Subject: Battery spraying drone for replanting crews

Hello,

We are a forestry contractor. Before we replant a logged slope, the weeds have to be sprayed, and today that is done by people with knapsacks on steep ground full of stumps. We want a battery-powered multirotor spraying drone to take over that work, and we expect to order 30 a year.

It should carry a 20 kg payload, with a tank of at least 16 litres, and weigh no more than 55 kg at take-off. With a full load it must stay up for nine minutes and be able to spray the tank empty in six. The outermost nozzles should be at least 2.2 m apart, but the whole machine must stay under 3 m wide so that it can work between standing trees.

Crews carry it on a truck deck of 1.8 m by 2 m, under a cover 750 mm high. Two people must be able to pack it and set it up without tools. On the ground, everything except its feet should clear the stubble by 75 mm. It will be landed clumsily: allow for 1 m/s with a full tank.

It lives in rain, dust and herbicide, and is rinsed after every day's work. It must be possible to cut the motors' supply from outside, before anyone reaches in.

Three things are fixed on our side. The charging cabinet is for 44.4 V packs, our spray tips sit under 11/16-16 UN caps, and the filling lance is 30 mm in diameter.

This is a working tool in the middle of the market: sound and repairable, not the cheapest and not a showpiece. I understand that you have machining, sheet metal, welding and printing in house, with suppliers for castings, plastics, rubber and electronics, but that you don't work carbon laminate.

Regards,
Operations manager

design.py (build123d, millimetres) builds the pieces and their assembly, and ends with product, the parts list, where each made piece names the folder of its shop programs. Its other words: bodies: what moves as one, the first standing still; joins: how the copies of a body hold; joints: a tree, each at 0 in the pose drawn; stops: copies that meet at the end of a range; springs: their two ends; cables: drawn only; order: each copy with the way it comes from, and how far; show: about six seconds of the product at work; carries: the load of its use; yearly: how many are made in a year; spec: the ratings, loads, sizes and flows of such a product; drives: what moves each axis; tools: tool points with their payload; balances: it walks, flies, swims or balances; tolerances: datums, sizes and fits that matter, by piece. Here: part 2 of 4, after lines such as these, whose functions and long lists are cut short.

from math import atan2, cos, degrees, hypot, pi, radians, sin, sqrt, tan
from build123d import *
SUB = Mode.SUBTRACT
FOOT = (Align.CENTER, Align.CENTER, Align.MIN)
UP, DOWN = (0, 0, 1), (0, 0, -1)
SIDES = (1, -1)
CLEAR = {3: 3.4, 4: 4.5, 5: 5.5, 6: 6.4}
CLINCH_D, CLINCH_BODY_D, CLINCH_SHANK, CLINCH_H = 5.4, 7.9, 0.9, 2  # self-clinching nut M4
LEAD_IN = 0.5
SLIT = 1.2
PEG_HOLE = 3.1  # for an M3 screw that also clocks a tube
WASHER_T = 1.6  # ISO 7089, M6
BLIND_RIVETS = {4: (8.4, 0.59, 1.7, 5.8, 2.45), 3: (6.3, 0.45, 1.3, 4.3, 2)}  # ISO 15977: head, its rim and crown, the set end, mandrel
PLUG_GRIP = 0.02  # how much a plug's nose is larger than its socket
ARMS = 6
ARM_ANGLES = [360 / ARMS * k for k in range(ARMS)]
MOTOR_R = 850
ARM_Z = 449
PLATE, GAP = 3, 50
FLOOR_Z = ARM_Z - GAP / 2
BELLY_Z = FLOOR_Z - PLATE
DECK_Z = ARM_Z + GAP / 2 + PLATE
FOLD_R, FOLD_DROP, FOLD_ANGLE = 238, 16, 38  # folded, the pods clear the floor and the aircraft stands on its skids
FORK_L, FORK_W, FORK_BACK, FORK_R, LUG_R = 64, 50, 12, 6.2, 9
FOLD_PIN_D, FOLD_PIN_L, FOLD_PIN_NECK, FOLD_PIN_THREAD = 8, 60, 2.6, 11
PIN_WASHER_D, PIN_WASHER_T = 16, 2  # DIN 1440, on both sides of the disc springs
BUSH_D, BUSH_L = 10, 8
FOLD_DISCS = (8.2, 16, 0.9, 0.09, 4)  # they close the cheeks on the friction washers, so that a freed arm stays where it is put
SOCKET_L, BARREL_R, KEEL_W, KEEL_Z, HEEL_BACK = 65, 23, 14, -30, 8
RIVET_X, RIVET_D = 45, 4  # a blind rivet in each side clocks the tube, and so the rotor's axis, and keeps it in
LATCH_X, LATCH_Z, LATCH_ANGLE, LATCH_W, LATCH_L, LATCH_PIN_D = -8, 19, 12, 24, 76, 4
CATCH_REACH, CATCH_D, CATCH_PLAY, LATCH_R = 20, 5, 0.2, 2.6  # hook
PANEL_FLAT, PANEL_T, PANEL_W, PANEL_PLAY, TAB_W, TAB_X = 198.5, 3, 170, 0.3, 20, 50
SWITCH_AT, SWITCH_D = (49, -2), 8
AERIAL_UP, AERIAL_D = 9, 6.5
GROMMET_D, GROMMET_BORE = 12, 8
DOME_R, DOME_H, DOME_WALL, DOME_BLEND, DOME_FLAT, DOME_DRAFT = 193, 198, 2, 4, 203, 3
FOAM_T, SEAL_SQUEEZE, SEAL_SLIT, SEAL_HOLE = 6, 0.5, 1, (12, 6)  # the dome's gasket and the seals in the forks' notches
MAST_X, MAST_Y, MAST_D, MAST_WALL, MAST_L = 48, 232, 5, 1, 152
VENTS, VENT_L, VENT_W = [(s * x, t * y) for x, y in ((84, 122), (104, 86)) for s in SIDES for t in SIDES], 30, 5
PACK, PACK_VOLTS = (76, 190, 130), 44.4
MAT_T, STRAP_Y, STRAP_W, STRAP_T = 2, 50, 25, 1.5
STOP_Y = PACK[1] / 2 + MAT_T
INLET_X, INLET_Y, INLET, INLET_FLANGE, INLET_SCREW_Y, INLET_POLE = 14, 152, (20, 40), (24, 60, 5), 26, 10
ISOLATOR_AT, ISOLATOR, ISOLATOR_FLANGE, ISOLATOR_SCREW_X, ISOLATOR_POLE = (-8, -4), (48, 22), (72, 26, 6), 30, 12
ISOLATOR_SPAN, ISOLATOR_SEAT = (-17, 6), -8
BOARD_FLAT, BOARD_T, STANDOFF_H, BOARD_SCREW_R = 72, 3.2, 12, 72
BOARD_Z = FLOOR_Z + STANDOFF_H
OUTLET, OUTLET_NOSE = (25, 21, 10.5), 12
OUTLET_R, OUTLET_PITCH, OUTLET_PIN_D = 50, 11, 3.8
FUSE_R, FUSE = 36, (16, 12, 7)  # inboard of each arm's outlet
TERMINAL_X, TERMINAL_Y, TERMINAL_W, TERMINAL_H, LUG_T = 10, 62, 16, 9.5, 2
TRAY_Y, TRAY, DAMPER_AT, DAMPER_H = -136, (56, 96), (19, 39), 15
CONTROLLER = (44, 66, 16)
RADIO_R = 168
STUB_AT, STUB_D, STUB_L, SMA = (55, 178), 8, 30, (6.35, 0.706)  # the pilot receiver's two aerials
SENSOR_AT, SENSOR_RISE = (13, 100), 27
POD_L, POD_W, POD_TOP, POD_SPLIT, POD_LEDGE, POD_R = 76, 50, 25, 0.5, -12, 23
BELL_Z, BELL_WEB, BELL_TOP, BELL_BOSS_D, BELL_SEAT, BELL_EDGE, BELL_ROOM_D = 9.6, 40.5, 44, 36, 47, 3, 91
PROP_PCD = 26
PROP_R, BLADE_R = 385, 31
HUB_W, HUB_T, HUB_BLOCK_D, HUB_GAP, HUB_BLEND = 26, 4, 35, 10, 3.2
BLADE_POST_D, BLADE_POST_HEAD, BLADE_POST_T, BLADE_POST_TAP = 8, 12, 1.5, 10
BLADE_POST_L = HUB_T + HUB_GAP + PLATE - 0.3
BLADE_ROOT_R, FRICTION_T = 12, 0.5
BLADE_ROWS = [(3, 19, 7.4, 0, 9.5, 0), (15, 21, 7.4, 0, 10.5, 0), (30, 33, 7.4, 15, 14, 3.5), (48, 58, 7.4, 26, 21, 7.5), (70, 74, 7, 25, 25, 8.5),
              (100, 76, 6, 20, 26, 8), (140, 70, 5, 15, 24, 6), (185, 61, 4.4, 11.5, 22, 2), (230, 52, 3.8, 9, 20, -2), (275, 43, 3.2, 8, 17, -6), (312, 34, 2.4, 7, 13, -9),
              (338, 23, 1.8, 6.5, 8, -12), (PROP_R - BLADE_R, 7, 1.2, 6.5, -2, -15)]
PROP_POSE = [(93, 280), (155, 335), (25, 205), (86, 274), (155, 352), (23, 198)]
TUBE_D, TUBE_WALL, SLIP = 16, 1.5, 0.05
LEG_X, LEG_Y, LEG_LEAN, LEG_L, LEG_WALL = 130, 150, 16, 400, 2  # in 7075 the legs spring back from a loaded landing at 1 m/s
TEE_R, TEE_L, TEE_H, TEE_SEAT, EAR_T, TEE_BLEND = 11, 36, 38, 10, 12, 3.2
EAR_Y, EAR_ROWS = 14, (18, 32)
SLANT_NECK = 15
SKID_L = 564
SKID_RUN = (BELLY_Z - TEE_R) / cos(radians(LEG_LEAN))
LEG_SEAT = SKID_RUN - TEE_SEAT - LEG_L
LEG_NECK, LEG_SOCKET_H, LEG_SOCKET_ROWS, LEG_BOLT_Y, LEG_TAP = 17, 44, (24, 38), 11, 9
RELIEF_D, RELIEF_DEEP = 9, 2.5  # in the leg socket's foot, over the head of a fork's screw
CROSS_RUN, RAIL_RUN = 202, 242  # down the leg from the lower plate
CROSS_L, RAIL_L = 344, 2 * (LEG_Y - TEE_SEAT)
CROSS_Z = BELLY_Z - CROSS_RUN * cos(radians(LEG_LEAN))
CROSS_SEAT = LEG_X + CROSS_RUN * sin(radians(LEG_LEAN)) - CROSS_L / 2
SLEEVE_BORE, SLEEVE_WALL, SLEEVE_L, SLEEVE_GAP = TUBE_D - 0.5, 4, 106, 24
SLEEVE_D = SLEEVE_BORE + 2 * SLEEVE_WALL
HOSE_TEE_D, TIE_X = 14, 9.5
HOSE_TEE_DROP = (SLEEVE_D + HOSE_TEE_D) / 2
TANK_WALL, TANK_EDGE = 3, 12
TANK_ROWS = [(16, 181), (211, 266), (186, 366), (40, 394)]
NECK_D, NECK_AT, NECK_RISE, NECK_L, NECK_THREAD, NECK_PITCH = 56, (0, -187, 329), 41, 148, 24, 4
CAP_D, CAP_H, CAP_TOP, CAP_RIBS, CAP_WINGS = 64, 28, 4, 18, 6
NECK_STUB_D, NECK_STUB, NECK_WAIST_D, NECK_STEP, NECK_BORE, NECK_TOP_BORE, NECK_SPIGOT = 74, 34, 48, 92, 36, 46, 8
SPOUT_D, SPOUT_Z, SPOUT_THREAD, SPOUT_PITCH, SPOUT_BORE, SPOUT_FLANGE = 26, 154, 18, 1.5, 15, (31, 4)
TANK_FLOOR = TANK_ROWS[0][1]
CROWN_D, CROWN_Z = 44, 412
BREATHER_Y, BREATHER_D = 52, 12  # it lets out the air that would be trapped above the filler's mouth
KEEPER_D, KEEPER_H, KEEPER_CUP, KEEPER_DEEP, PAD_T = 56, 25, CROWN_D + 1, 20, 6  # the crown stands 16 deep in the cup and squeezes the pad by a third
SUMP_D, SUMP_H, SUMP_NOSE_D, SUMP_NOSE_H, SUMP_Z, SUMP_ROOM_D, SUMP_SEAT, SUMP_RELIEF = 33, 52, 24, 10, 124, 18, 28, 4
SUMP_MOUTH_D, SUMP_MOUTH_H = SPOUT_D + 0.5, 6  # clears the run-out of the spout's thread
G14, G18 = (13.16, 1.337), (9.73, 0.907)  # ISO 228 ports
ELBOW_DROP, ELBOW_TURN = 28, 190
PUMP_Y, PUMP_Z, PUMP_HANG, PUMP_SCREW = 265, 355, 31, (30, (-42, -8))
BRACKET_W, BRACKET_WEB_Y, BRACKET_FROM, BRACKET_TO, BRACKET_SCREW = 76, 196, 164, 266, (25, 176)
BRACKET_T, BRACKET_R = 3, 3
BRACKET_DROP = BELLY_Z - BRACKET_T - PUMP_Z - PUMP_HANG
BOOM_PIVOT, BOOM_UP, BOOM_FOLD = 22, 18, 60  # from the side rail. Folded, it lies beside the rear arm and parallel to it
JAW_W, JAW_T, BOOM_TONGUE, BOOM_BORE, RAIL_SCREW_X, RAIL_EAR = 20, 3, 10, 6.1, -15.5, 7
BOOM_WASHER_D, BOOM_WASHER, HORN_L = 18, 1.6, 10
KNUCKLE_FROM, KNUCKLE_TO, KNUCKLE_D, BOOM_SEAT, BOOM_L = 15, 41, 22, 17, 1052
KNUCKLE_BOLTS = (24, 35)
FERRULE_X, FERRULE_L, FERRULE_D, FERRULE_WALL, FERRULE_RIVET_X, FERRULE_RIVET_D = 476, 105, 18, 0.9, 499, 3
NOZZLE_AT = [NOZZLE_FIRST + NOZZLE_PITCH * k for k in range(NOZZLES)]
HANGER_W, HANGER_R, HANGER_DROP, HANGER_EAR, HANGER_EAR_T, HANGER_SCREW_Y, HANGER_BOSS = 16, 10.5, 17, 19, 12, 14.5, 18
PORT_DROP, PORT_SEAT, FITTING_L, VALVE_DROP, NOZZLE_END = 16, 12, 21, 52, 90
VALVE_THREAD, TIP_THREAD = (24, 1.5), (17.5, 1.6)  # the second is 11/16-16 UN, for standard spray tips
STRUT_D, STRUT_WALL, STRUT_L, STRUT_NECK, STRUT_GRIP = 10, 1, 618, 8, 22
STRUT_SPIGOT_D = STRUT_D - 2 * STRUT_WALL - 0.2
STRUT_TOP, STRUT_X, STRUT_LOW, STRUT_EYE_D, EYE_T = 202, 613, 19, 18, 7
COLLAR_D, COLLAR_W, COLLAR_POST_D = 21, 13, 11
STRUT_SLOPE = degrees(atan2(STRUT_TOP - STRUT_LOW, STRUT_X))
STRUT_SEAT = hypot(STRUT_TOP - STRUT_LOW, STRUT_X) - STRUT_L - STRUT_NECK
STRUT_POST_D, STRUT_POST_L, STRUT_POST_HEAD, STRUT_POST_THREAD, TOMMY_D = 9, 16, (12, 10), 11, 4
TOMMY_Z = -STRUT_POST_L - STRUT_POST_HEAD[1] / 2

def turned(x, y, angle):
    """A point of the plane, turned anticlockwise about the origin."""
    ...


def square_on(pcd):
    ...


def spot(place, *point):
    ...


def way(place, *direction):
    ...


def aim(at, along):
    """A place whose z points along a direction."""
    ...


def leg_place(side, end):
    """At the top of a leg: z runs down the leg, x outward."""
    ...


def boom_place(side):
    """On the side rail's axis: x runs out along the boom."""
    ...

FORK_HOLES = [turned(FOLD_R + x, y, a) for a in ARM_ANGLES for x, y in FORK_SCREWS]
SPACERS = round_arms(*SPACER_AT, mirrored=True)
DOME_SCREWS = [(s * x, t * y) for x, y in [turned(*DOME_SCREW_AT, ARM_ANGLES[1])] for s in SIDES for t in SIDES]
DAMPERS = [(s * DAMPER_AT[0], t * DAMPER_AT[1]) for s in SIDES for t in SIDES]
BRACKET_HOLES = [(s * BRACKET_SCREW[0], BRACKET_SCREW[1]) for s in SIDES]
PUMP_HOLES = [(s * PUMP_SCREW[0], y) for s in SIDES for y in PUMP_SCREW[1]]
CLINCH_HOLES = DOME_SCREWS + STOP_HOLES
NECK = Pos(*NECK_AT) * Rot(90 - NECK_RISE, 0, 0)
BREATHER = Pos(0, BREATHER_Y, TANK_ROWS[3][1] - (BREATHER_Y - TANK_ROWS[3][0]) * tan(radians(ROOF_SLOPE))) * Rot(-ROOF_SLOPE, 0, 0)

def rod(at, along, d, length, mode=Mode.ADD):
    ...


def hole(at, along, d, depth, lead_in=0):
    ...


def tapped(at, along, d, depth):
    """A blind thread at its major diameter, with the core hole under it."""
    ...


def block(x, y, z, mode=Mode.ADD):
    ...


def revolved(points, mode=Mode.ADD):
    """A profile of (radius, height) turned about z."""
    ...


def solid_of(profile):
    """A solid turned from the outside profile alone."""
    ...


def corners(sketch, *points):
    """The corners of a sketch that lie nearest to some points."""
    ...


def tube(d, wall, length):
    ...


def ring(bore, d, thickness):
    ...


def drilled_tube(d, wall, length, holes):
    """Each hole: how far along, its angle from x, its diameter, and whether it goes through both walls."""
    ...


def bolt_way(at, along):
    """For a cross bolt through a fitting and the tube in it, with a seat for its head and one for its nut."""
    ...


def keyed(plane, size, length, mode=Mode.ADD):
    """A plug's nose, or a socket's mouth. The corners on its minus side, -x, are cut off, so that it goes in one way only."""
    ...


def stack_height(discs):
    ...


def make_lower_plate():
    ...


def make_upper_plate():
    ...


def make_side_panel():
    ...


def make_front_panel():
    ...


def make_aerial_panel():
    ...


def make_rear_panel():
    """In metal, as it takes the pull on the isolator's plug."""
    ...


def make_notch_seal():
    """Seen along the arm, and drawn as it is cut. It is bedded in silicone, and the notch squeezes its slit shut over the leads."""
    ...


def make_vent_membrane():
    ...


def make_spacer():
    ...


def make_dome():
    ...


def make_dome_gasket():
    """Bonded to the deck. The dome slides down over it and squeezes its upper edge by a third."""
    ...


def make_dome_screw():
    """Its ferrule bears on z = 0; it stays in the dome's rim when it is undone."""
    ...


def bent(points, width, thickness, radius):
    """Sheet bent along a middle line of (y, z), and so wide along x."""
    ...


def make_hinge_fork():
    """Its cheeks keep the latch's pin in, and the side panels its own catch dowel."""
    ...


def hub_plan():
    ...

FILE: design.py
def make_propeller_plate():
    with BuildPart() as part:
        with BuildSketch():
            add(hub_plan())
            with Locations(*square_on(PROP_PCD)):
                Circle(CLEAR[3] / 2, mode=SUB)
            with Locations((BLADE_R, 0), (-BLADE_R, 0)):
                Circle(BLADE_POST_D / 2, mode=SUB)
        extrude(amount=PLATE)
    return part.part


def blade_post_profile():
    r, seat, head = BLADE_POST_D / 2 - 0.015, BLADE_POST_D / 2 + 0.02, BLADE_POST_HEAD / 2
    return [(r - 0.3, BLADE_POST_L), (r, BLADE_POST_L - 0.3), (r, HUB_T), (seat, HUB_T - 0.3), (seat, 0), (head, 0), (head, -BLADE_POST_T)]


def make_blade_post():
    """Pressed into the hub, so that it can't turn. It stops short of the plate's top, so that its screw sets the squeeze on the friction washers."""
    with BuildPart() as part:
        solid_of(blade_post_profile())
        tapped((0, 0, BLADE_POST_L), DOWN, 5, BLADE_POST_TAP)
    return part.part


def blade(hand):
    """Lofted along x from its pivot. Hand 1 leads with +y, and so turns anticlockwise."""
    sections = []
    for x, chord, thick, twist, ahead, above in BLADE_ROWS:
        foil, points = min(twist / 6, 1), []
        for k in range(13):
            t = pi * (k / 6 - 1)
            y, z = turned(chord / 2 * (cos(t) - 1), thick / 2 * sin(t) * (1 + 0.4 * foil * cos(t)) + 0.04 * foil * chord * sin(t) ** 2 + 0.25 * t / pi, twist)
            points.append(Vector(x, hand * (ahead + y), above + z))
        sections.append(Wire([Edge.make_spline(points, parameters=list(range(13))), Edge.make_line(points[-1], points[0])]))
    with BuildPart() as part:
        add(Solid.make_loft(sections))
        Cylinder(BLADE_ROOT_R, HUB_GAP - 2 * FRICTION_T)
        Cylinder(BLADE_POST_D / 2 + 0.04, HUB_GAP, mode=SUB)
    return part.part


def make_anticlockwise_blade():
    return blade(1)


def make_clockwise_blade():
    return blade(-1)


# Landing gear

def split_socket(low, high, seat, rows):
    """A tube socket along z, still to be slit through two ears that M3 screws draw shut."""
    with BuildSketch(Plane.XY.offset(low)) as section:
        Circle(TEE_R)
        Rectangle(EAR_T, TEE_L)
        fillet(corners(section, *[(s * EAR_T / 2, t * TEE_R) for s in SIDES for t in SIDES]), TEE_BLEND)
    extrude(section.sketch, high - low)
    hole((0, 0, high), DOWN, TUBE_D + SLIP, high - seat, LEAD_IN)
    for y, z in ear_screws(rows):
        hole((0, y, z), (1, 0, 0), CLEAR[3], EAR_T / 2)
        hole((0, y, z), (-1, 0, 0), 3, EAR_T / 2)


def ear_screws(rows):
    return [(s * EAR_Y, z) for z in rows for s in SIDES]


def tee_section(top):
    with BuildSketch(Plane.XZ) as section:
        Circle(TEE_R)
        with Locations((0, top / 2)):
            Rectangle(2 * TEE_R, top)
    return section.sketch


def make_tee():
    """One slit opens both bores. The ears' screws grip the socket's tube; the cross bolt grips the through tube, and pins it at its station."""
    with BuildPart() as part:
        extrude(tee_section(TEE_R), TEE_L / 2, both=True)
        split_socket(TEE_R, TEE_H, TEE_SEAT, EAR_ROWS)
        hole((0, TEE_L / 2, 0), (0, -1, 0), TUBE_D + SLIP, TEE_L, LEAD_IN)
        block((-SLIT / 2, SLIT / 2), (-TEE_L, TEE_L), (0, TEE_H), SUB)
        bolt_way((0, 0, 0), (1, 0, 0))
    return part.part


SLANT_ROWS = [z + SLANT_NECK - TEE_R for z in EAR_ROWS]
SLANT_H = TEE_H + SLANT_NECK - TEE_R


def make_slanted_tee():
    """A tee whose through bore leans as the legs do."""
    run = (0, *turned(1, 0, LEG_LEAN))
    with BuildPart() as part:
        extrude(Rot(LEG_LEAN, 0, 0) * tee_section(TEE_H), TEE_L, both=True)
        block((-TEE_R, TEE_R), (-TEE_L / 2, TEE_L / 2), (-TEE_H, SLANT_NECK), Mode.INTERSECT)
        split_socket(SLANT_NECK, SLANT_H, CROSS_SEAT, SLANT_ROWS)
        hole(tuple(-TEE_L * v for v in run), run, TUBE_D + SLIP, 2 * TEE_L)
        with Locations(Rot(LEG_LEAN, 0, 0)):
            Box(SLIT, 3 * TEE_L, 2 * SLANT_H, align=FOOT, mode=SUB)
        bolt_way((0, 0, 0), (1, 0, 0))
    return part.part


COVERED_SCREW = Vector(min(FORK_HOLES, key=lambda p: hypot(p[0] - LEG_X, p[1] - LEG_Y))) - Vector(LEG_X, LEG_Y)
RELIEFS = [spot(Rot(0, -LEG_LEAN, 0), COVERED_SCREW.X, s * COVERED_SCREW.Y, 0) for s in SIDES]


def make_leg_socket():
    """z runs down the leg; the foot is cut to the leg's lean."""
    lean = TEE_R * tan(radians(LEG_LEAN))
    with BuildPart() as part:
        with BuildSketch(Plane.XZ):
            Polygon((-TEE_R, -lean), (TEE_R, lean), (TEE_R, LEG_NECK), (-TEE_R, LEG_NECK), align=None)
        extrude(amount=TEE_L / 2, both=True)
        split_socket(LEG_NECK, LEG_SOCKET_H, LEG_SEAT, LEG_SOCKET_ROWS)
        block((-SLIT / 2, SLIT / 2), (-TEE_L, TEE_L), (LEG_NECK + 1, LEG_SOCKET_H), SUB)
        for s, relief in zip(SIDES, RELIEFS):
            tapped((0, s * LEG_BOLT_Y, 0), (-lean, 0, TEE_R), 5, LEG_TAP)
            hole(relief, (-lean, 0, TEE_R), RELIEF_D, RELIEF_DEEP)
    return part.part


LEG_HOLES = [(CROSS_RUN - LEG_SEAT, 90, PEG_HOLE, True), (RAIL_RUN - LEG_SEAT, 0, PEG_HOLE, True)]
SKID_HOLES = [(SKID_L / 2 + s * LEG_Y, 0, PEG_HOLE, True) for s in SIDES]


def make_leg():
    return drilled_tube(TUBE_D, LEG_WALL, LEG_L, LEG_HOLES)


def make_skid():
    return drilled_tube(TUBE_D, TUBE_WALL, SKID_L, SKID_HOLES)


def make_crossbar():
    return tube(TUBE_D, TUBE_WALL, CROSS_L)


def make_side_rail():
    return tube(TUBE_D, TUBE_WALL, RAIL_L)


def make_crossbar_sleeve():
    """Solid rubber: the full tank sinks 0.3 into it."""
    return tube(SLEEVE_D, SLEEVE_WALL, SLEEVE_L)


def make_leg_sleeve():
    """Foam, between the leg and the tank's wall."""
    return tube(SLEEVE_D, SLEEVE_WALL, SLEEVE_L)


def make_tube_plug():
    """Three ribs hold it in; they are drawn as they lie, squeezed by the tube's bore."""
    r, rib, core = TUBE_D / 2, TUBE_D / 2 - TUBE_WALL + 0.02, TUBE_D / 2 - TUBE_WALL - 0.7
    ribs = [point for z in (-2, -5, -8) for point in ((core, z), (rib, z), (rib, z - 1), (core, z - 2))]
    with BuildPart() as part:
        revolved([(0, 3), (r - 1, 3), (r, 2), (r, 0), (core, 0), *ribs, (core, -11), (core - 1.2, -11), (core - 1.2, 0), (0, 0)])
    return part.part


# Tank and pump

def tank_body(inset=0):
    """The tank's outside, or with an inset the room in it. It stands at its height over the floor."""
    with BuildSketch(Plane.XZ) as section:
        Polygon(*TANK_ROWS, *[(-flat, z) for flat, z in reversed(TANK_ROWS)], align=None)
        if inset:
            offset(amount=-inset, kind=Kind.INTERSECTION)
    rows = sorted((v.Z, v.X) for v in section.sketch.vertices() if v.X > 0)
    with BuildPart() as part:
        for z, flat in rows:
            with BuildSketch(Plane.XY.offset(z)):
                RegularPolygon(flat, 6, major_radius=False)
        loft(ruled=True)
        fillet([e for e in part.edges() if rows[0][0] + 1 < e.center().Z < rows[-1][0] - 1], TANK_EDGE - inset)
        rod((0, 0, CROWN_Z - inset), DOWN, CROWN_D - 2 * inset, 50)
        fillet(part.edges(Select.NEW), 2 + inset)
        fillet(part.edges().group_by(Axis.Z)[-1], 6 - inset)
        rod(spot(NECK, 0, 0, NECK_STUB - inset), way(NECK, *DOWN), NECK_STUB_D - 2 * inset, NECK_STUB + 35)
        fillet(part.edges(Select.NEW), 2 + inset)
        fillet(part.faces().filter_by(GeomType.PLANE).sort_by_distance(spot(NECK, 0, 0, NECK_L))[0].edges(), 6 - inset)
    return part.part


NECK_MOUTH, SPOUT_MOUTH = NECK_WAIST_D - 2 * TANK_WALL, SPOUT_D - 2 * TANK_WALL


def make_tank():
    with BuildPart() as part:
        add(tank_body())
        add(tank_body(TANK_WALL), mode=SUB)
        hole(spot(NECK, 0, 0, NECK_STUB), way(NECK, *DOWN), NECK_MOUTH, 2 * TANK_WALL)
        hole((0, 0, TANK_FLOOR), UP, SPOUT_MOUTH, 2 * TANK_WALL)
        hole(spot(BREATHER, 0, 0, 1), way(BREATHER, *DOWN), BREATHER_D, 2 * TANK_WALL)
    return part.part


def make_breather():
    """Its flange lies on z = 0, and its neck is drawn as it is before the hole squeezes it."""
    r, under = BREATHER_D / 2, -TANK_WALL - 0.2
    with BuildPart() as part:
        revolved([(0, 8), (r, 8), (r + 1, 2), (r + 3, 2), (r + 3, 0), (r + 0.4, 0), (r + 0.4, under), (r + 0.8, under), (r - 1, under - 3), (r - 1, -14), (r - 2.5, -14), (r - 2.5, 5), (0, 5)])
    return part.part


def neck_profile():
    r, waist, spigot, end = NECK_D / 2, NECK_WAIST_D / 2, NECK_MOUTH / 2 - 0.15, NECK_STUB - NECK_SPIGOT
    return [(spigot - LEAD_IN, end), (spigot, end + LEAD_IN), (spigot, NECK_STUB), (waist, NECK_STUB), (waist, NECK_STEP - 8), (r, NECK_STEP), (r, NECK_L - 2), (r - 2, NECK_L)]


NECK_THROAT = [(NECK_TOP_BORE / 2, NECK_L), (NECK_TOP_BORE / 2, NECK_STEP + 2), (NECK_BORE / 2, NECK_STEP - 8)]


def make_filler_neck():
    """Its spigot centres it on the tank's stub, to which it is spin-welded."""
    with BuildPart() as part:
        solid_of(neck_profile())
        hole((0, 0, 0), UP, NECK_BORE, NECK_L)
        revolved([(0, NECK_L), *NECK_THROAT, (0, NECK_THROAT[-1][1])], SUB)
    return part.part


def spout_profile():
    r, spigot, flange, under = SPOUT_D / 2, SPOUT_MOUTH / 2 - 0.15, SPOUT_FLANGE[0] / 2, TANK_FLOOR - SPOUT_FLANGE[1]
    return [(r - 1, SPOUT_Z), (r, SPOUT_Z + 1), (r, under), (flange, under), (flange, TANK_FLOOR), (spigot, TANK_FLOOR), (spigot, TANK_FLOOR + TANK_WALL)]


def make_spout():
    """Spin-welded under the funnel by its flange."""
    with BuildPart() as part:
        solid_of(spout_profile())
        hole((0, 0, SPOUT_Z), UP, SPOUT_BORE, TANK_FLOOR + TANK_WALL - SPOUT_Z)
    return part.part


def make_filler_cap():
    """It seats on the neck's end at z = 0; the hole in its crown feeds its one-way vent."""
    r, low = CAP_D / 2 - 1, CAP_TOP - CAP_H
    with BuildPart() as part:
        revolved([(1, 0), (NECK_D / 2, 0), (NECK_D / 2, low), (r + 1.5, low), (r + 1.5, low + 3), (r, low + 4), (r, CAP_TOP - 2), (r - 2, CAP_TOP), (1, CAP_TOP)])
        with BuildSketch(Plane.XY.offset(low + 1)):
            with PolarLocations(r, CAP_RIBS):
                Circle(1.2)
            with PolarLocations(r + 1, CAP_WINGS):
                RectangleRounded(6, 3.4, 1.2)
        extrude(amount=CAP_H - 4)
    return part.part


def make_tank_keeper():
    """A cup under the lower plate that takes the tank's crown."""
    r, cup = KEEPER_D / 2, KEEPER_CUP / 2
    with BuildPart() as part:
        revolved([(0, 0), (r, 0), (r, 1 - KEEPER_H), (r - 1, -KEEPER_H), (cup + 1, -KEEPER_H), (cup, 1 - KEEPER_H), (cup, KEEPER_DEEP - KEEPER_H), (0, KEEPER_DEEP - KEEPER_H)])
        hole((0, 0, 0), DOWN, CLEAR[5], KEEPER_H)
    return part.part


def make_keeper_pad():
    return ring(12, KEEPER_CUP, PAD_T)


def make_sump_cap():
    r, nose = SUMP_D / 2, SUMP_NOSE_D / 2
    with BuildPart() as part:
        revolved([(G14[0] / 2, 0), (nose - 1, 0), (nose, 1), (nose, SUMP_NOSE_H), (r - 1, SUMP_NOSE_H), (r, SUMP_NOSE_H + 1), (r, SUMP_H),
                  (SUMP_MOUTH_D / 2, SUMP_H), (SUMP_MOUTH_D / 2, SUMP_H - SUMP_MOUTH_H), (SPOUT_D / 2, SUMP_H - SUMP_MOUTH_H), (SPOUT_D / 2, SUMP_SEAT),
                  (SUMP_ROOM_D / 2, SUMP_SEAT), (SUMP_ROOM_D / 2, SUMP_NOSE_H + 2), (G14[0] / 2, SUMP_NOSE_H + 2)])
    return part.part


def make_sump_strainer():
    """A rubber washer, drawn as it lies free, with a mesh thimble."""
    with BuildPart() as part:
        revolved([(7, 2.4), (11.5, 2.4), (11.5, 0), (7.5, 0), (6.5, -12), (2, -12), (2, -11.5), (6, -11.5)])
    return part.part


def make_outlet_elbow():
    """The hexagon seats on z = 0; the hose goes in from +x."""
    with BuildPart() as part:
        rod((0, 0, 0), DOWN, G14[0], 7)
        with BuildSketch():
            RegularPolygon(8.5, 6, major_radius=False)
        extrude(amount=14)
        rod((0, 0, 14), UP, 16, ELBOW_DROP - 14)
        with Locations((0, 0, ELBOW_DROP)):
            Sphere(9.5)
        rod((4, 0, ELBOW_DROP), (1, 0, 0), 21, 21)
        rod((25, 0, ELBOW_DROP), (1, 0, 0), 17, 3)
        hole((0, 0, -7), UP, 9, ELBOW_DROP + 7)
        hole((-2, 0, ELBOW_DROP), (1, 0, 0), 9.6, 12)
        hole((8, 0, ELBOW_DROP), (1, 0, 0), 12, 20)
    return part.part


def make_pump_bracket():
    top, low = -BRACKET_T / 2, -BRACKET_T / 2 - BRACKET_DROP
    with BuildPart() as part:
        bent([(BRACKET_FROM, top), (BRACKET_WEB_Y, top), (BRACKET_WEB_Y, low), (BRACKET_TO, low)], BRACKET_W, BRACKET_T, BRACKET_R)
        for x, y in BRACKET_HOLES:
            hole((x, y, 0), DOWN, CLEAR[4], BRACKET_T)
        for x, y in PUMP_HOLES:
            hole((x, PUMP_Y + y, low - BRACKET_T), UP, CLEAR[4], 2 * BRACKET_T)
    return part.part


PUMP_PORT_Y, PUMP_PORT_X, SUCTION_D, DELIVERY_D = 42, 46, 12, 8
METER_L, METER_D, METER_TOP, PUSH_IN = 48, 28, 12, 16


def make_pump():
    """About its shaft, with the motor toward -y and the foot on top."""
    with BuildPart() as part:
        rod((0, -60, 0), (0, 1, 0), 52, 72)
        with BuildSketch(Plane.XZ.offset(-12)):
            RectangleRounded(52, 52, 9)
        extrude(amount=-46)
        rod((0, 58, 0), (0, 1, 0), 22, 5)
        block((-38, 38), (-50, 0), (PUMP_HANG - 8, PUMP_HANG))
        hole((0, -54, 0), (0, 1, 0), 30.4, 56)
        hole((0, -60, 0), (0, 1, 0), 6.06, 78)
        hole((-26, PUMP_PORT_Y, 0), (1, 0, 0), 7, 52)
        for x, y in PUMP_HOLES:
            hole((x, y, PUMP_HANG), DOWN, 4, 8)
    return part.part


def make_pump_rotor():
    with BuildPart() as part:
        rod((0, -60, 0), (0, 1, 0), 6, 77.9)
        rod((0, -53.9, 0), (0, 1, 0), 29.6, 55.8)
    return part.part


def make_pump_port(hose):
    """A push-in port for a hose of that diameter."""
    with BuildPart() as part:
        revolved([(3.5, 0), (9, 0), (9, 6), (11, 7), (11, 16), (8, 17), (8, PUMP_PORT_X - 26), (hose / 2, PUMP_PORT_X - 26), (hose / 2, 4), (3.5, 4)])
    return part.part


def make_flow_meter():
    """Its stem goes into the pump's outlet, whose mouth is x = 0; the hose goes into its other end."""
    with BuildPart() as part:
        rod((-PUSH_IN, 0, 0), (1, 0, 0), DELIVERY_D + PLUG_GRIP, PUSH_IN + 2)
        rod((2, 0, 0), (1, 0, 0), 2 * DELIVERY_D, METER_L - 2)
        rod((METER_L / 2, 0, METER_TOP), DOWN, METER_D, 22)
        hole((-PUSH_IN, 0, 0), (1, 0, 0), 5.5, METER_L)
        hole((METER_L, 0, 0), (-1, 0, 0), DELIVERY_D, PUSH_IN)
    return part.part


def make_hose_tee():
    with BuildPart() as part:
        rod((-22, 0, 0), (1, 0, 0), HOSE_TEE_D, 44)
        rod((0, 0, 0), (0, 1, 0), HOSE_TEE_D - 0.4, 26)
        hole((-22, 0, 0), (1, 0, 0), 8.2, 44)
        hole((0, 0, 0), (0, 1, 0), 8.1, 26)
    return part.part


def make_tee_tie():
    """Round the crossbar and the hose tee under it."""
    with BuildPart() as part:
        for grow, mode in ((1, Mode.ADD), (0, SUB)):
            bar, tee = TUBE_D / 2 + grow, HOSE_TEE_D / 2 + grow
            with BuildSketch(Plane.YZ):
                Circle(bar)
                with Locations((0, -HOSE_TEE_DROP)):
                    Circle(tee)
                Polygon((bar, 0), (-bar, 0), (-tee, -HOSE_TEE_DROP), (tee, -HOSE_TEE_DROP), align=None)
            extrude(amount=1.8, both=True, mode=mode)
    return part.part


# Boom

def make_boom_bracket():
    """Clamps on the side rail, which runs along y. The back of its fork stops the knuckle both ways."""
    gap = BOOM_TONGUE / 2 + BOOM_WASHER
    low, high, tip = BOOM_UP - gap - JAW_T, BOOM_UP + gap + JAW_T, BOOM_PIVOT + JAW_W / 2
    with BuildPart() as part:
        with BuildSketch(Plane.XZ) as side:
            Polygon((-21, -RAIL_EAR), (-10, -RAIL_EAR), (-6, -TEE_R), (7, -TEE_R), (13, -4), (13, low), (tip, low), (tip, high), (5, high), (0, TEE_R + 1), (-6, TEE_R), (-10, RAIL_EAR), (-21, RAIL_EAR), align=None)
            fillet(corners(side, (13, low), (0, TEE_R + 1), (-10, RAIL_EAR), (-10, -RAIL_EAR)), TEE_BLEND)
        extrude(amount=JAW_W / 2, both=True)
        block((BOOM_PIVOT - JAW_W / 2, tip), (-JAW_W, JAW_W), (BOOM_UP - gap, BOOM_UP + gap), SUB)
        hole((0, JAW_W / 2, 0), (0, -1, 0), TUBE_D + SLIP, JAW_W, LEAD_IN)
        block((-22, 0), (-JAW_W, JAW_W), (-SLIT / 2, SLIT / 2), SUB)
        hole((BOOM_PIVOT, 0, low), UP, BOOM_BORE, high - low)
        hole((RAIL_SCREW_X, 0, 0), DOWN, CLEAR[4], RAIL_EAR)
        hole((RAIL_SCREW_X, 0, 0), UP, 4, RAIL_EAR)
    return part.part


HORN_ROOT, HORN_TIP = [turned(-JAW_W / 2, y, -BOOM_FOLD) for y in (0, HORN_L)]


def make_boom_knuckle():
    """About its bolt. The square heel on the -y side is the stop for the spread boom, and the horn on the other side for the folded one."""
    r = JAW_W / 2
    with BuildPart() as part:
        with BuildSketch():
            with BuildLine():
                Polyline(HORN_ROOT, HORN_TIP, (KNUCKLE_FROM, HORN_TIP[1]), (KNUCKLE_FROM, 0.05 - r), (-r, 0.05 - r), (-r, 0))
                RadiusArc((-r, 0), HORN_ROOT, r)
            make_face()
        extrude(amount=BOOM_TONGUE / 2, both=True)
        rod((KNUCKLE_FROM, 0, 0), (1, 0, 0), KNUCKLE_D, KNUCKLE_TO - KNUCKLE_FROM)
        hole((KNUCKLE_TO, 0, 0), (-1, 0, 0), TUBE_D + 0.1, KNUCKLE_TO - BOOM_SEAT, LEAD_IN)
        hole((0, 0, -BOOM_TONGUE / 2), UP, BOOM_BORE, BOOM_TONGUE)
        for x in KNUCKLE_BOLTS:
            bolt_way((x, 0, 0), (0, 1, 0))
    return part.part


BOOM_HOLES = [*[(x - BOOM_SEAT, 90, PEG_HOLE, True) for x in KNUCKLE_BOLTS], (FERRULE_RIVET_X - BOOM_SEAT, 0, FERRULE_RIVET_D + 0.1, False)]
FERRULE_HOLES = [(FERRULE_RIVET_X - FERRULE_X, 0, FERRULE_RIVET_D + 0.1, False)]


def make_boom_tube():
    return drilled_tube(TUBE_D, TUBE_WALL, BOOM_L, BOOM_HOLES)


def make_boom_ferrule():
    """It doubles the boom's wall inboard of the strut. The tube runs through it in one length"""
    return drilled_tube(FERRULE_D, FERRULE_WALL, FERRULE_L, FERRULE_HOLES)


def make_strut():
    return tube(STRUT_D, STRUT_WALL, STRUT_L)


def make_strut_eye():
    """Its spigot is bonded into the strut."""
    slope, root = Rot(0, STRUT_SLOPE, 0), STRUT_POST_D / 4
    with BuildPart() as part:
        rod(spot(slope, root, 0, 0), way(slope, 1, 0, 0), STRUT_D, STRUT_SEAT - root)
        rod(spot(slope, STRUT_SEAT, 0, 0), way(slope, 1, 0, 0), STRUT_SPIGOT_D, STRUT_GRIP)
        Cylinder(STRUT_EYE_D / 2, EYE_T)
        hole((0, 0, -EYE_T), UP, STRUT_POST_D + 0.4, 2 * EYE_T)
        hole((0, 0, -EYE_T / 2), DOWN, STRUT_POST_HEAD[0] + 2, EYE_T)
        hole((0, 0, EYE_T / 2), UP, STRUT_POST_HEAD[0] + 2, EYE_T)
    return part.part


def make_strut_collar():
    """A band on the boom, and a post whose spigot is bonded into the strut."""
    slope = Pos(0, 0, STRUT_LOW) * Rot(0, STRUT_SLOPE, 0)
    with BuildPart() as part:
        rod((0, 0, 0), UP, COLLAR_POST_D, STRUT_LOW + STRUT_D / 2 + 2.5)
        chamfer(part.edges().group_by(Axis.Z)[-1], LEAD_IN)
        rod((-COLLAR_W / 2, 0, 0), (1, 0, 0), COLLAR_D, COLLAR_W)
        rod(spot(slope, 0, 0, 0), way(slope, -1, 0, 0), STRUT_D, STRUT_NECK)
        rod(spot(slope, -STRUT_NECK, 0, 0), way(slope, -1, 0, 0), STRUT_SPIGOT_D, STRUT_GRIP)
        hole((-COLLAR_W / 2, 0, 0), (1, 0, 0), TUBE_D + 0.2, COLLAR_W)
    return part.part


def strut_post_profile():
    r, (head, high), top = STRUT_POST_D / 2, STRUT_POST_HEAD, STRUT_POST_THREAD
    return [(2.3, top), (3, top - 0.7), (3, 2), (2.3, 2), (2.3, 0), (r, 0), (r, -STRUT_POST_L), (head / 2, -STRUT_POST_L), (head / 2, 1 - STRUT_POST_L - high),
            (head / 2 - 1, -STRUT_POST_L - high)]


def make_strut_post():
    """Its shoulder bears under the lower plate at z = 0; the strut's eye lies on its head, and a bar through the head holds it for the nut."""
    with BuildPart() as part:
        solid_of(strut_post_profile())
        hole((0, -STRUT_POST_HEAD[0] / 2, TOMMY_Z), (0, 1, 0), TOMMY_D, STRUT_POST_HEAD[0])
    return part.part


def make_nozzle_hanger():
    """Clamps on the boom, which runs along x."""
    with BuildPart() as part:
        with BuildSketch(Plane.YZ) as side:
            Circle(HANGER_R)
            with Locations((0, -HANGER_DROP / 2)):
                Rectangle(HANGER_BOSS, HANGER_DROP)
            with Locations((HANGER_EAR / 2, 0)):
                Rectangle(HANGER_EAR, HANGER_EAR_T)
            fillet(corners(side, *[(s * HANGER_BOSS / 2, t * HANGER_EAR_T / 2) for s, t in ((1, 1), (1, -1), (-1, -1))]), 2.1)
        extrude(amount=HANGER_W / 2, both=True)
        hole((HANGER_W / 2, 0, 0), (-1, 0, 0), TUBE_D + SLIP, HANGER_W, LEAD_IN)
        block((-HANGER_W, HANGER_W), (0, HANGER_EAR), (-SLIT / 2, SLIT / 2), SUB)
        hole((0, 0, -HANGER_DROP), UP, 6, HANGER_DROP)
        hole((0, HANGER_SCREW_Y, 0), DOWN, CLEAR[3], HANGER_EAR_T / 2)
        hole((0, HANGER_SCREW_Y, 0), UP, 3, HANGER_EAR_T / 2)
    return part.part

def make_nozzle_body():
    """Hangs from its stud at z = 0. Liquid goes down the stem, out to the diaphragm on +x, and back in to the tip."""
    with BuildPart() as part:
        revolved([(0, 8), (3, 8), (3, 0), (8, 0), (15, -8), (16, -PORT_DROP), (15, -24), (10, -32), (TIP_THREAD[0] / 2, 14 - NOZZLE_END), (TIP_THREAD[0] / 2, -NOZZLE_END), (0, -NOZZLE_END)])
        with BuildSketch(Plane.XZ):  # rib
            Polygon((0, -28), (-PORT_SEAT, -28), (-PORT_SEAT, -33), (-TIP_THREAD[0] / 2 + 0.5, 16 - NOZZLE_END), (0, 16 - NOZZLE_END), align=None)
        extrude(amount=1.5, both=True)
        for s in SIDES:
            rod((0, -17, s * 7 - PORT_DROP), (0, 1, 0), 5, 34)  # the heads of the screws that hold its halves together
            block((s * PORT_SEAT, s * 20), (-20, 20), (0, -32), SUB)
            hole((s * PORT_SEAT, 0, -PORT_DROP), (-s, 0, 0), G18[0], 7)
        rod((0, 0, -VALVE_DROP), (1, 0, 0), 16, 15)
        rod((13, 0, -VALVE_DROP), (1, 0, 0), VALVE_THREAD[0], 11)
        hole((-PORT_SEAT, 0, -PORT_DROP), (1, 0, 0), 6, 2 * PORT_SEAT)
        hole((0, 0, -PORT_DROP), DOWN, 5, VALVE_DROP - PORT_DROP - 3)
        hole((0, 0, 5.5 - VALVE_DROP), (1, 0, 0), 3, 24)
        hole((0, 0, -VALVE_DROP), (1, 0, 0), 4, 24)
        hole((0, 0, -VALVE_DROP), DOWN, 5, 20)
        hole((0, 0, -NOZZLE_END), UP, 11, 22)
    return part.part


def make_valve_cap():
    with BuildPart() as part:
        with BuildSketch(Plane.XZ) as section:
            Polygon((12, -9), (17, -9), (17, -6), (16, -6), (16, 2), (12, 19), (0, 20), (0, 15), (4, 15), (4, 6), (6, 6), (6, 1), (12, 1), align=None)
            fillet(corners(section, (12, 19), (16, 2)), 8)
        revolve(axis=Axis.Z)
    return part.part


def make_valve_diaphragm():
    with BuildPart() as part:
        revolved([(0, 0), (12, 0), (12, 1), (5, 1), (5, 3), (0, 3)])
    return part.part


def make_valve_spring():
    return tube(8, 0.7, 12)


def make_tip_strainer():
    with BuildPart() as part:
        revolved([(3.5, -1), (7.5, -1), (7.5, 0), (5, 0), (5, 19), (2, 19), (2, 18.5), (4.5, 18.5), (4.5, 0), (3.5, 0)])
    return part.part


def make_nozzle_cap():
    with BuildPart() as part:
        revolved([(TIP_THREAD[0] / 2, 13), (12.5, 13), (11, -10), (5.5, -10), (5.5, -3), (TIP_THREAD[0] / 2, -3)])
        with BuildSketch(Plane.XZ):
            for s in SIDES:
                Polygon((s * 11, 13), (s * 16, 13), (s * 14, 2), (s * 11, 0), align=None)
        extrude(amount=2.5, both=True)
    return part.part


def make_spray_tip():
    with BuildPart() as part:
        revolved([(2, -1), (7.5, -1), (7.5, -3), (5.5, -3), (5.5, -17), (4.5, -18), (0.5, -18), (0.5, -15), (2, -14)])
        block((-6, 6), (-0.7, 0.7), (-18, -16), SUB)
    return part.part


def make_hose_fitting():
    with BuildPart() as part:
        with BuildSketch():
            RegularPolygon(7, 6, major_radius=False)
        extrude(amount=5)
        revolved([(0, -6), (G18[0] / 2, -6), (G18[0] / 2, 1), (6.9, 1), (6.9, FITTING_L - 2.5), (5.5, FITTING_L - 2.5), (5.5, FITTING_L), (0, FITTING_L)])
        hole((0, 0, -6), UP, 6, 10)
        hole((0, 0, 2.5), UP, 8, FITTING_L)
    return part.part


def make_port_plug():
    with BuildPart() as part:
        revolved([(0, -6), (G18[0] / 2, -6), (G18[0] / 2, 0), (7, 0), (7, 2), (6, 3), (0, 3)])
    return part.part


# Bought electrics

def case(size, radius):
    with BuildPart() as part:
        with BuildSketch():
            RectangleRounded(size[0], size[1], radius)
        extrude(amount=size[2])
        chamfer(part.edges().group_by(Axis.Z)[-1], min(radius / 2, 2))
    return part.part


def make_battery():
    return case(PACK, 5)


def make_battery_strap():
    low, high = -PLATE, MAT_T + PACK[2]
    with BuildPart() as part:
        with BuildSketch(Plane.XZ):
            with Locations((0, (low + high) / 2)):
                RectangleRounded(2 * (PACK[0] + STRAP_T), high - low + 2 * STRAP_T, 1 + STRAP_T)
                RectangleRounded(2 * PACK[0], high - low, 1, mode=SUB)
        extrude(amount=STRAP_W / 2, both=True)
    return part.part


INLET_MOUTH = Plane.XY.rotated((0, 0, 90)), (INLET[1] - 4, INLET[0] - 4), 10


def make_battery_inlet():
    """Screwed under the upper plate, whose top is z = 0, so that the plate lifts off it and leaves its leads in place."""
    (width, length), (flange_w, flange_l, flange_t) = INLET, INLET_FLANGE
    with BuildPart() as part:
        block((-width / 2, width / 2), (-length / 2, length / 2), (-PLATE, 10))
        block((-flange_w / 2, flange_w / 2), (-flange_l / 2, flange_l / 2), (-PLATE - flange_t, -PLATE))
        keyed(*INLET_MOUTH, SUB)
        for s in SIDES:
            hole((0, s * INLET_SCREW_Y, -PLATE), DOWN, 3, flange_t)
    return part.part


def make_battery_plug():
    width, length = INLET
    with BuildPart() as part:
        keyed(*INLET_MOUTH)
        block((-width / 2, width / 2), (-length / 2, length / 2), (10, 26))
    return part.part


ISOLATOR_MOUTH = Plane.XY.offset(ISOLATOR_SEAT), (ISOLATOR[0] - 6, ISOLATOR[1] - 6), ISOLATOR_SPAN[1] - ISOLATOR_SEAT
OUTLET_MOUTH = Plane((OUTLET[0] - OUTLET_NOSE, 0, OUTLET[2] / 2), (0, 1, 0), (1, 0, 0)), (OUTLET[1] - 2, OUTLET[2] - 2), OUTLET_NOSE


def make_isolator_socket():
    """Screwed behind the rear panel, whose outer face is z = 0."""
    (back, front), (*flange, flange_t) = ISOLATOR_SPAN, ISOLATOR_FLANGE
    with BuildPart() as part:
        with BuildSketch(Plane.XY.offset(back)):
            RectangleRounded(*ISOLATOR, 4)
        extrude(amount=front - back)
        with BuildSketch(Plane.XY.offset(-PANEL_T)):
            SlotOverall(*flange)
            with Locations((ISOLATOR_SCREW_X, 0), (-ISOLATOR_SCREW_X, 0)):
                Circle(2, mode=SUB)
        extrude(amount=-flange_t)
        keyed(*ISOLATOR_MOUTH, SUB)
    return part.part


def make_isolator_plug():
    """A copper bridge in a housing with a pull handle."""
    front = ISOLATOR_SPAN[1]
    with BuildPart() as part:
        keyed(*ISOLATOR_MOUTH)
        with BuildSketch(Plane.XY.offset(front)):
            RectangleRounded(*ISOLATOR, 4)
        extrude(amount=16)
        with BuildSketch(Plane.XZ), Locations((0, front + 25)):
            RectangleRounded(ISOLATOR[0], 34, 8)
            RectangleRounded(ISOLATOR[0] - 12, 22, 3, mode=SUB)
        extrude(amount=4, both=True)
    return part.part


def make_motor_outlet():
    length, width, high = OUTLET
    with BuildPart() as part:
        block((0, length), (-width / 2, width / 2), (0, high))
        keyed(*OUTLET_MOUTH, SUB)
    return part.part


def make_motor_plug():
    length, width, high = OUTLET
    with BuildPart() as part:
        keyed(*OUTLET_MOUTH)
        block((length, length + 16), (-width / 2, width / 2), (0, high))
    return part.part


def make_arm_fuse():
    return case(FUSE, 1)


def make_supply_terminal():
    with BuildPart() as part:
        Box(TERMINAL_W, TERMINAL_W, TERMINAL_H, align=FOOT)
        hole((0, 0, 0), UP, 8, TERMINAL_H)
    return part.part


def make_cable_lug():
    with BuildPart() as part:
        with BuildSketch():
            with Locations((0, 4)):
                SlotOverall(TERMINAL_W + 8, TERMINAL_W, rotation=90)
        extrude(amount=LUG_T)
        hole((0, 0, 0), UP, 8.4, LUG_T)
        with BuildSketch(Plane.XZ.offset(-11)):
            with Locations((0, 4.5)):
                SlotOverall(16, 9)
        extrude(amount=-14)
    return part.part


def make_current_sensor():
    with BuildPart() as part:
        block((-14, 14), (-5, 5), (0, 40))
        hole((0, -5, SENSOR_RISE), (0, 1, 0), 22, 10)
    return part.part


def make_flight_controller():
    return case(CONTROLLER, 4)


def make_telemetry_radio():
    return case((30, 56, 14), 3)


def make_pilot_receiver():
    return case((26, 46, 14), 3)


def make_satellite_antenna():
    """Its socket's floor stands on the mast at z = 0."""
    with BuildPart() as part:
        with BuildSketch(Plane.XZ) as section:
            Polygon((MAST_D / 2 + 0.05, -9), (5, -9), (9, 1), (27, 2), (27, 8), (16, 12), (0, 12), (0, 0), (MAST_D / 2 + 0.05, 0), align=None)
            fillet(corners(section, (27, 2), (27, 8)), 2)
        revolve(axis=Axis.Z)
    return part.part


def make_aerial_jack():
    """Through the panel, whose outer face is z = 0."""
    with BuildPart() as part:
        revolved([(0, -PANEL_T - 8), (2.5, -PANEL_T - 8), (2.5, -PANEL_T - 2), (4.5, -PANEL_T - 2), (4.5, -PANEL_T), (3.175, -PANEL_T), (3.175, 8), (0, 8)])
    return part.part


def make_whip_aerial():
    """Screws on the jack along z; the whip rises along y."""
    with BuildPart() as part:
        rod((0, 0, 0), UP, 10, 13)
        with Locations(aim((0, -7, 13), (0, 1, 0))):
            Cylinder(6.5, 62, align=FOOT)
            with Locations((0, 0, 62)):
                Cone(6.5, 3.2, 70, align=FOOT)
            with Locations((0, 0, 132)):
                Cone(3.2, 2.4, 54, align=FOOT)
        hole((0, 0, 0), UP, 6.35, 6.2)
    return part.part


def make_stub_aerial():
    """Through the lower plate, whose underside is z = 0."""
    r, stud = STUB_D / 2, SMA[0] / 2
    with BuildPart() as part:
        solid_of([(r - 1.5, STUB_L), (r, STUB_L - 2), (r, 4), (r + 1, 3), (r + 1, 0), (stud, 0), (stud, -PLATE - 5)])
    return part.part


def make_arming_switch():
    """The panel's outer face is z = 0."""
    with BuildPart() as part:
        revolved([(0, -16), (SWITCH_D / 2, -16), (SWITCH_D / 2, 0), (5, 0), (5, 1), (3, 1.5), (3, 3), (0, 3)])
    return part.part


def make_grommet():
    """Its flange lies on z = 0; the conical lip is pushed through the wall."""
    r, bore = GROMMET_D / 2, GROMMET_BORE / 2
    with BuildPart() as part:
        revolved([(bore, 2), (r + 1.2, 2), (r + 2, 1.2), (r + 2, 0), (r, 0), (r, -PLATE), (r + 0.7, -PLATE), (r - 0.7, -PLATE - 2.5), (bore, -PLATE - 2.5)])
    return part.part


def make_standoff():
    with BuildPart() as part:
        Cylinder(0.59 * 5.5, STANDOFF_H, align=FOOT)
        chamfer(part.edges().filter_by(GeomType.CIRCLE), 0.08 * 5.5)
        with BuildSketch():
            RegularPolygon(5.5 / 2, 6, major_radius=False, rotation=30)
        extrude(amount=STANDOFF_H, mode=Mode.INTERSECT)
        hole((0, 0, 0), UP, 3, STANDOFF_H)
    return part.part


def make_damper():
    with BuildPart() as part:
        Cylinder(7.5, DAMPER_H, align=FOOT)
        hole((0, 0, 0), UP, 4, 6.5)
        hole((0, 0, DAMPER_H), DOWN, 4, 6.5)
    return part.part


# Standard parts

def make_cap_screw(d, length):
    head, key = {3: (5.5, 2.5), 4: (7, 3), 5: (8.5, 4), 6: (10, 5)}[d]
    with BuildPart() as part:
        rod((0, 0, -length), UP, d, length)
        rod((0, 0, 0), UP, head, d)
        with BuildSketch(Plane.XY.offset(d)):
            RegularPolygon(key / 2, 6, major_radius=False)
        extrude(amount=-0.55 * d, mode=SUB)
    return part.part


def make_button_screw(d, length):
    r, high = min(0.95 * d, 7), 0.55 * d
    with BuildPart() as part:
        revolved([(0, -length), (d / 2, -length), (d / 2, 0), (r, 0), (r, 0.2 * high), (0.45 * r, high), (0, high)])
        with BuildSketch(Plane.XY.offset(high)):
            RegularPolygon(0.3 * d, 6, major_radius=False)
        extrude(amount=-0.6 * high, mode=SUB)
    return part.part


def hexagon(d, flats, high):
    with BuildPart() as part:
        with BuildSketch():
            RegularPolygon(flats / 2, 6, major_radius=False)
            Circle(d / 2, mode=SUB)
        extrude(amount=high)
    return part.part


def make_lock_nut(d):
    return hexagon(d, *{3: (5.5, 4), 4: (7, 5), 5: (8, 6.2), 6: (10, 7)}[d])


def make_clinch_nut():
    with BuildPart() as part:
        revolved([(2, -CLINCH_SHANK), (CLINCH_D / 2, -CLINCH_SHANK), (CLINCH_D / 2, 0), (CLINCH_BODY_D / 2, 0), (CLINCH_BODY_D / 2, CLINCH_H), (2, CLINCH_H)])
    return part.part


def make_dowel(d, length):
    """ISO 8734, m6."""
    with BuildPart() as part:
        Cylinder(d / 2 + 0.005, length, align=FOOT)
        chamfer(part.edges().filter_by(GeomType.CIRCLE), d / 10)
    return part.part


def make_fold_bush():
    return ring(FOLD_PIN_D + 0.02, BUSH_D + 0.02, BUSH_L)


def make_disc_stack(discs):
    """Two nests of DIN 2093 discs, back to back, drawn as they are set."""
    bore, d, _, cone, _ = discs
    inner, outer, high, land = bore / 2, d / 2, stack_height(discs), 0.5
    with BuildPart() as part:
        revolved([(inner, cone), (outer - land, 0), (outer, 0), (outer, high / 2 - cone), (inner + land, high / 2), (outer, high / 2 + cone), (outer, high), (outer - land, high), (inner, high - cone)])
    return part.part


def make_blind_rivet(d, grip):
    """As set. Its head bears on z = 0, and the blind end has swollen behind the tube's wall."""
    head, rim, crown, bulb, mandrel = BLIND_RIVETS[d]
    bore, back = mandrel / 2, -grip
    with BuildPart() as part:
        with BuildSketch(Plane.XZ):
            with BuildLine():
                Polyline((head / 2, rim), (head / 2, 0), (d / 2, 0), (d / 2, back))
                Spline((d / 2, back), (bulb / 2, back - 0.4 * d), (0.54 * d, back - d), tangents=((1, 0), (-0.2, -1)))
                Polyline((0.54 * d, back - d), (bore, back - d), (bore, crown))
                ThreePointArc((bore, crown), (0.32 * head, rim + 0.72 * (crown - rim)), (head / 2, rim))
            make_face()
        revolve(axis=Axis.Z)
    return part.part


def make_rivet_mandrel(d, grip):
    """Broken off inside the rivet's head."""
    _, _, crown, _, mandrel = BLIND_RIVETS[d]
    tail = -grip - d
    with BuildPart() as part:
        rod((0, 0, tail), UP, mandrel, 0.3 * crown - tail)
        rod((0, 0, tail), DOWN, 0.92 * d, 0.4 * d)
        fillet(part.edges().group_by(Axis.Z)[0], 0.25 * d)
    return part.part


# Where the pieces stand

def placed(places, *inner):
    """Each inner place within each of the places."""
    return [outer * place for outer in places for place in inner]


def flat(points, z, along=UP):
    return [aim((x, y, z), along) for x, y in points]


AXES = [Pos(0, 0, ARM_Z) * Rot(0, 0, a) for a in ARM_ANGLES]
HINGES = placed(AXES, Pos(FOLD_R, 0, 0))
PINS = placed(HINGES, aim((0, 0, -FOLD_DROP), (0, 1, 0)))
FOLD_STACK_TOP = FORK_W / 2 + PIN_WASHER_T + stack_height(FOLD_DISCS)
SOCKET_RIVETS = placed(HINGES, *[aim((RIVET_X, s * BARREL_R, 0), (0, s, 0)) for s in SIDES])
PODS = placed(AXES, Pos(MOTOR_R, 0, 0))
MOTORS = placed(PODS, Pos(0, 0, POD_TOP))
HUB_ANGLES = [(first + second - 180) / 2 for first, second in PROP_POSE]
ROTORS = [motor * Rot(0, 0, hub - a) for motor, hub, a in zip(MOTORS, HUB_ANGLES, ARM_ANGLES)]
HUBS = placed(ROTORS, Pos(0, 0, BELL_SEAT))
PIVOTS = placed(HUBS, Pos(BLADE_R, 0, 0), Rot(0, 0, 180) * Pos(BLADE_R, 0, 0))
BLADE_SWING = [pose[i] - hub - 180 * i for pose, hub in zip(PROP_POSE, HUB_ANGLES) for i in (0, 1)]
BLADES = [pivot * Pos(0, 0, HUB_T + HUB_GAP / 2) * Rot(0, 0, swing) for pivot, swing in zip(PIVOTS, BLADE_SWING)]
HANDS = [-1, 1] * (ARMS // 2)
PANELS = {a: Pos(0, 0, ARM_Z) * Rot(0, 0, a + 90) * Pos(0, -PANEL_FLAT, 0) * Rot(90, 0, 0) for a in range(30, 360, 60)}
PLAIN_PANELS = (30, 150, 330)
SWITCH = PANELS[270] * Pos(*SWITCH_AT, PANEL_T)
AERIAL = PANELS[210] * Pos(0, AERIAL_UP, PANEL_T)
ISOLATOR_PLACE = PANELS[90] * Pos(*ISOLATOR_AT, PANEL_T)
LEG_CORNERS = [(side, end) for side in SIDES for end in SIDES]
LEGS = [leg_place(side, end) for side, end in LEG_CORNERS]
SKID_TEES = placed(LEGS, Pos(0, 0, SKID_RUN) * Rot(180, 0, 0))
RAIL_TEES = [Plane(spot(leg, 0, 0, RAIL_RUN), way(leg, 1, 0, 0), (0, -end, 0)).location for leg, (side, end) in zip(LEGS, LEG_CORNERS)]
SLANTED_TEES = [Plane(spot(leg, 0, 0, CROSS_RUN), (0, -side, 0), (-side, 0, 0)).location for leg, (side, end) in zip(LEGS, LEG_CORNERS)]
SKIDS = [Plane((spot(leg, 0, 0, SKID_RUN)[0], 0, TEE_R), way(leg, 1, 0, 0), (0, 1, 0)).location for leg in LEGS[::2]]
CROSS_BOLTS = [*placed(SKID_TEES + RAIL_TEES, Rot(0, 90, 0)), *[aim(tee.position, (0, end, 0)) for tee, (side, end) in zip(SLANTED_TEES, LEG_CORNERS)]]
BRACKETS = [boom_place(side) for side in SIDES]
BOOMS = placed(BRACKETS, Pos(BOOM_PIVOT, 0, BOOM_UP))
KNUCKLES = [boom * Rot(90 - 90 * side, 0, 0) for boom, side in zip(BOOMS, SIDES)]
KNUCKLE_PEGS = placed(KNUCKLES, *[aim((x, 0, 0), (0, -1, 0)) for x in KNUCKLE_BOLTS])
FERRULE_RIVETS = placed(BOOMS, aim((FERRULE_RIVET_X, 0, -FERRULE_D / 2), DOWN))
JAW_TOP = BOOM_TONGUE / 2 + BOOM_WASHER + JAW_T
HANGERS = [boom * Pos(x, 0, 0) * Rot(0, 0, 90 - 90 * side) for boom, side in zip(BOOMS, SIDES) for x in NOZZLE_AT]
NOZZLE_PLACES = placed(BOOMS, *[Pos(x, 0, -HANGER_DROP) for x in NOZZLE_AT])
VALVES = placed(NOZZLE_PLACES, aim((24, 0, -VALVE_DROP), (1, 0, 0)))
TIPS = placed(NOZZLE_PLACES, Pos(0, 0, -NOZZLE_END))
PORTS = {s: placed(NOZZLE_PLACES, aim((s * PORT_SEAT, 0, -PORT_DROP), (s, 0, 0))) for s in SIDES}
STRUTS = placed(BOOMS, Pos(0, 0, STRUT_TOP) * Rot(0, 90 + STRUT_SLOPE, 0) * Pos(0, 0, STRUT_SEAT))
ELBOW = Pos(0, 0, SUMP_Z) * Rot(0, 0, ELBOW_TURN) * Rot(180, 0, 0)
PUMP = Pos(0, PUMP_Y, PUMP_Z)
METER = PUMP * Pos(PUMP_PORT_X, PUMP_PORT_Y, 0)
HOSE_TEE = Pos(0, LEG_Y, CROSS_Z - HOSE_TEE_DROP)
BOARD_TOP = BOARD_Z + BOARD_T
OUTLETS = [Rot(0, 0, a) * Pos(OUTLET_R, 0, BOARD_TOP) for a in ARM_ANGLES]
FUSES = [Rot(0, 0, a) * Pos(FUSE_R, 0, BOARD_TOP) for a in ARM_ANGLES]
TERMINALS = [Pos(s * TERMINAL_X, TERMINAL_Y, BOARD_TOP) for s in SIDES]
TRAY_Z = FLOOR_Z + DAMPER_H
DAMPER_PLACES = [(x, TRAY_Y + y) for x, y in DAMPERS]
RADIO, RECEIVER = [Rot(0, 0, a) * Pos(RADIO_R, 0, FLOOR_Z) for a in (210, 330)]
BATTERY_STOPS = [Rot(0, 0, a) * Pos(0, STOP_Y, DECK_Z) for a in (0, 180)]
INLETS = [Pos(s * INLET_X, INLET_Y, DECK_Z) for s in SIDES]
ACROSS, OUTWARD, FLIP = (0, 1, 0), (1, 0, 0), Rot(180, 0, 0)


def ear_places(places, rows):
    return placed(places, *[aim((EAR_T / 2, y, z), OUTWARD) for y, z in ear_screws(rows)])


if __name__ == "__main__":
    cap = {size: make_cap_screw(*size) for size in ((3, 12), (3, 20), (3, 25), (4, 12), (4, 14), (5, 10), (6, 35))}
    button = {size: make_button_screw(*size) for size in ((3, 8), (3, 22), (4, 6), (4, 8), (4, 10), (5, 8), (5, 10), (5, 16), (8, 10))}
    nut = {d: make_lock_nut(d) for d in (3, 4, 5, 6)}
    washer = {6: ring(CLEAR[6], 12, WASHER_T), 8: ring(FOLD_PIN_D, PIN_WASHER_D, PIN_WASHER_T)}

    def at(places, piece):
        return [piece.moved(place) for place in places]

    assembly = Compound(children=[
        Pos(0, 0, BELLY_Z) * make_lower_plate(),  # Lower plate-1
        Pos(0, 0, DECK_Z - PLATE) * make_upper_plate(),  # Upper plate-1
        *at([PANELS[a] for a in PLAIN_PANELS], make_side_panel()),  # Side panel
        PANELS[270] * make_front_panel(),  # Front panel-1
        PANELS[210] * make_aerial_panel(),  # Aerial panel-1
        PANELS[90] * make_rear_panel(),  # Rear panel-1
        *at(flat(SPACERS, FLOOR_Z), make_spacer()),  # Spacer
        *at(flat(FORK_HOLES + SPACERS, BELLY_Z, DOWN), button[4, 10]),  # Lower plate screw
        *at(flat(FORK_HOLES + SPACERS, DECK_Z), button[4, 10]),  # Upper plate screw
        *at(flat(CLINCH_HOLES, DECK_Z - PLATE, DOWN), make_clinch_nut()),  # Clinch nut
        Pos(0, 0, DECK_Z) * make_dome(),  # Dome-1
        *at(flat(DOME_SCREWS, DECK_Z + DOME_WALL), make_dome_screw()),  # Dome screw
        Pos(0, 0, DECK_Z) * make_dome_gasket(),  # Dome gasket-1
        *at(placed(HINGES, Plane.YZ.offset((FORK_BACK - FOAM_T) / 2 - FORK_L).location), make_notch_seal()),  # Notch seal
        *at([Pos(x, y, FLOOR_Z) for x, y in VENTS], make_vent_membrane()),  # Vent membrane

        *at(HINGES, make_hinge_fork()),  # Hinge fork
        *at(placed(HINGES, aim((LATCH_X - CATCH_REACH, -FORK_W / 2, LATCH_Z), ACROSS)), make_dowel(CATCH_D, FORK_W)),  # Catch dowel
        *at(placed(PINS, Pos(0, 0, FORK_W / 2 + PIN_WASHER_T)), make_disc_stack(FOLD_DISCS)),  # Fold spring
        *at(placed(PINS, Pos(0, 0, FOLD_STACK_TOP), Pos(0, 0, FORK_W / 2)), washer[8]),  # Fold pin washer
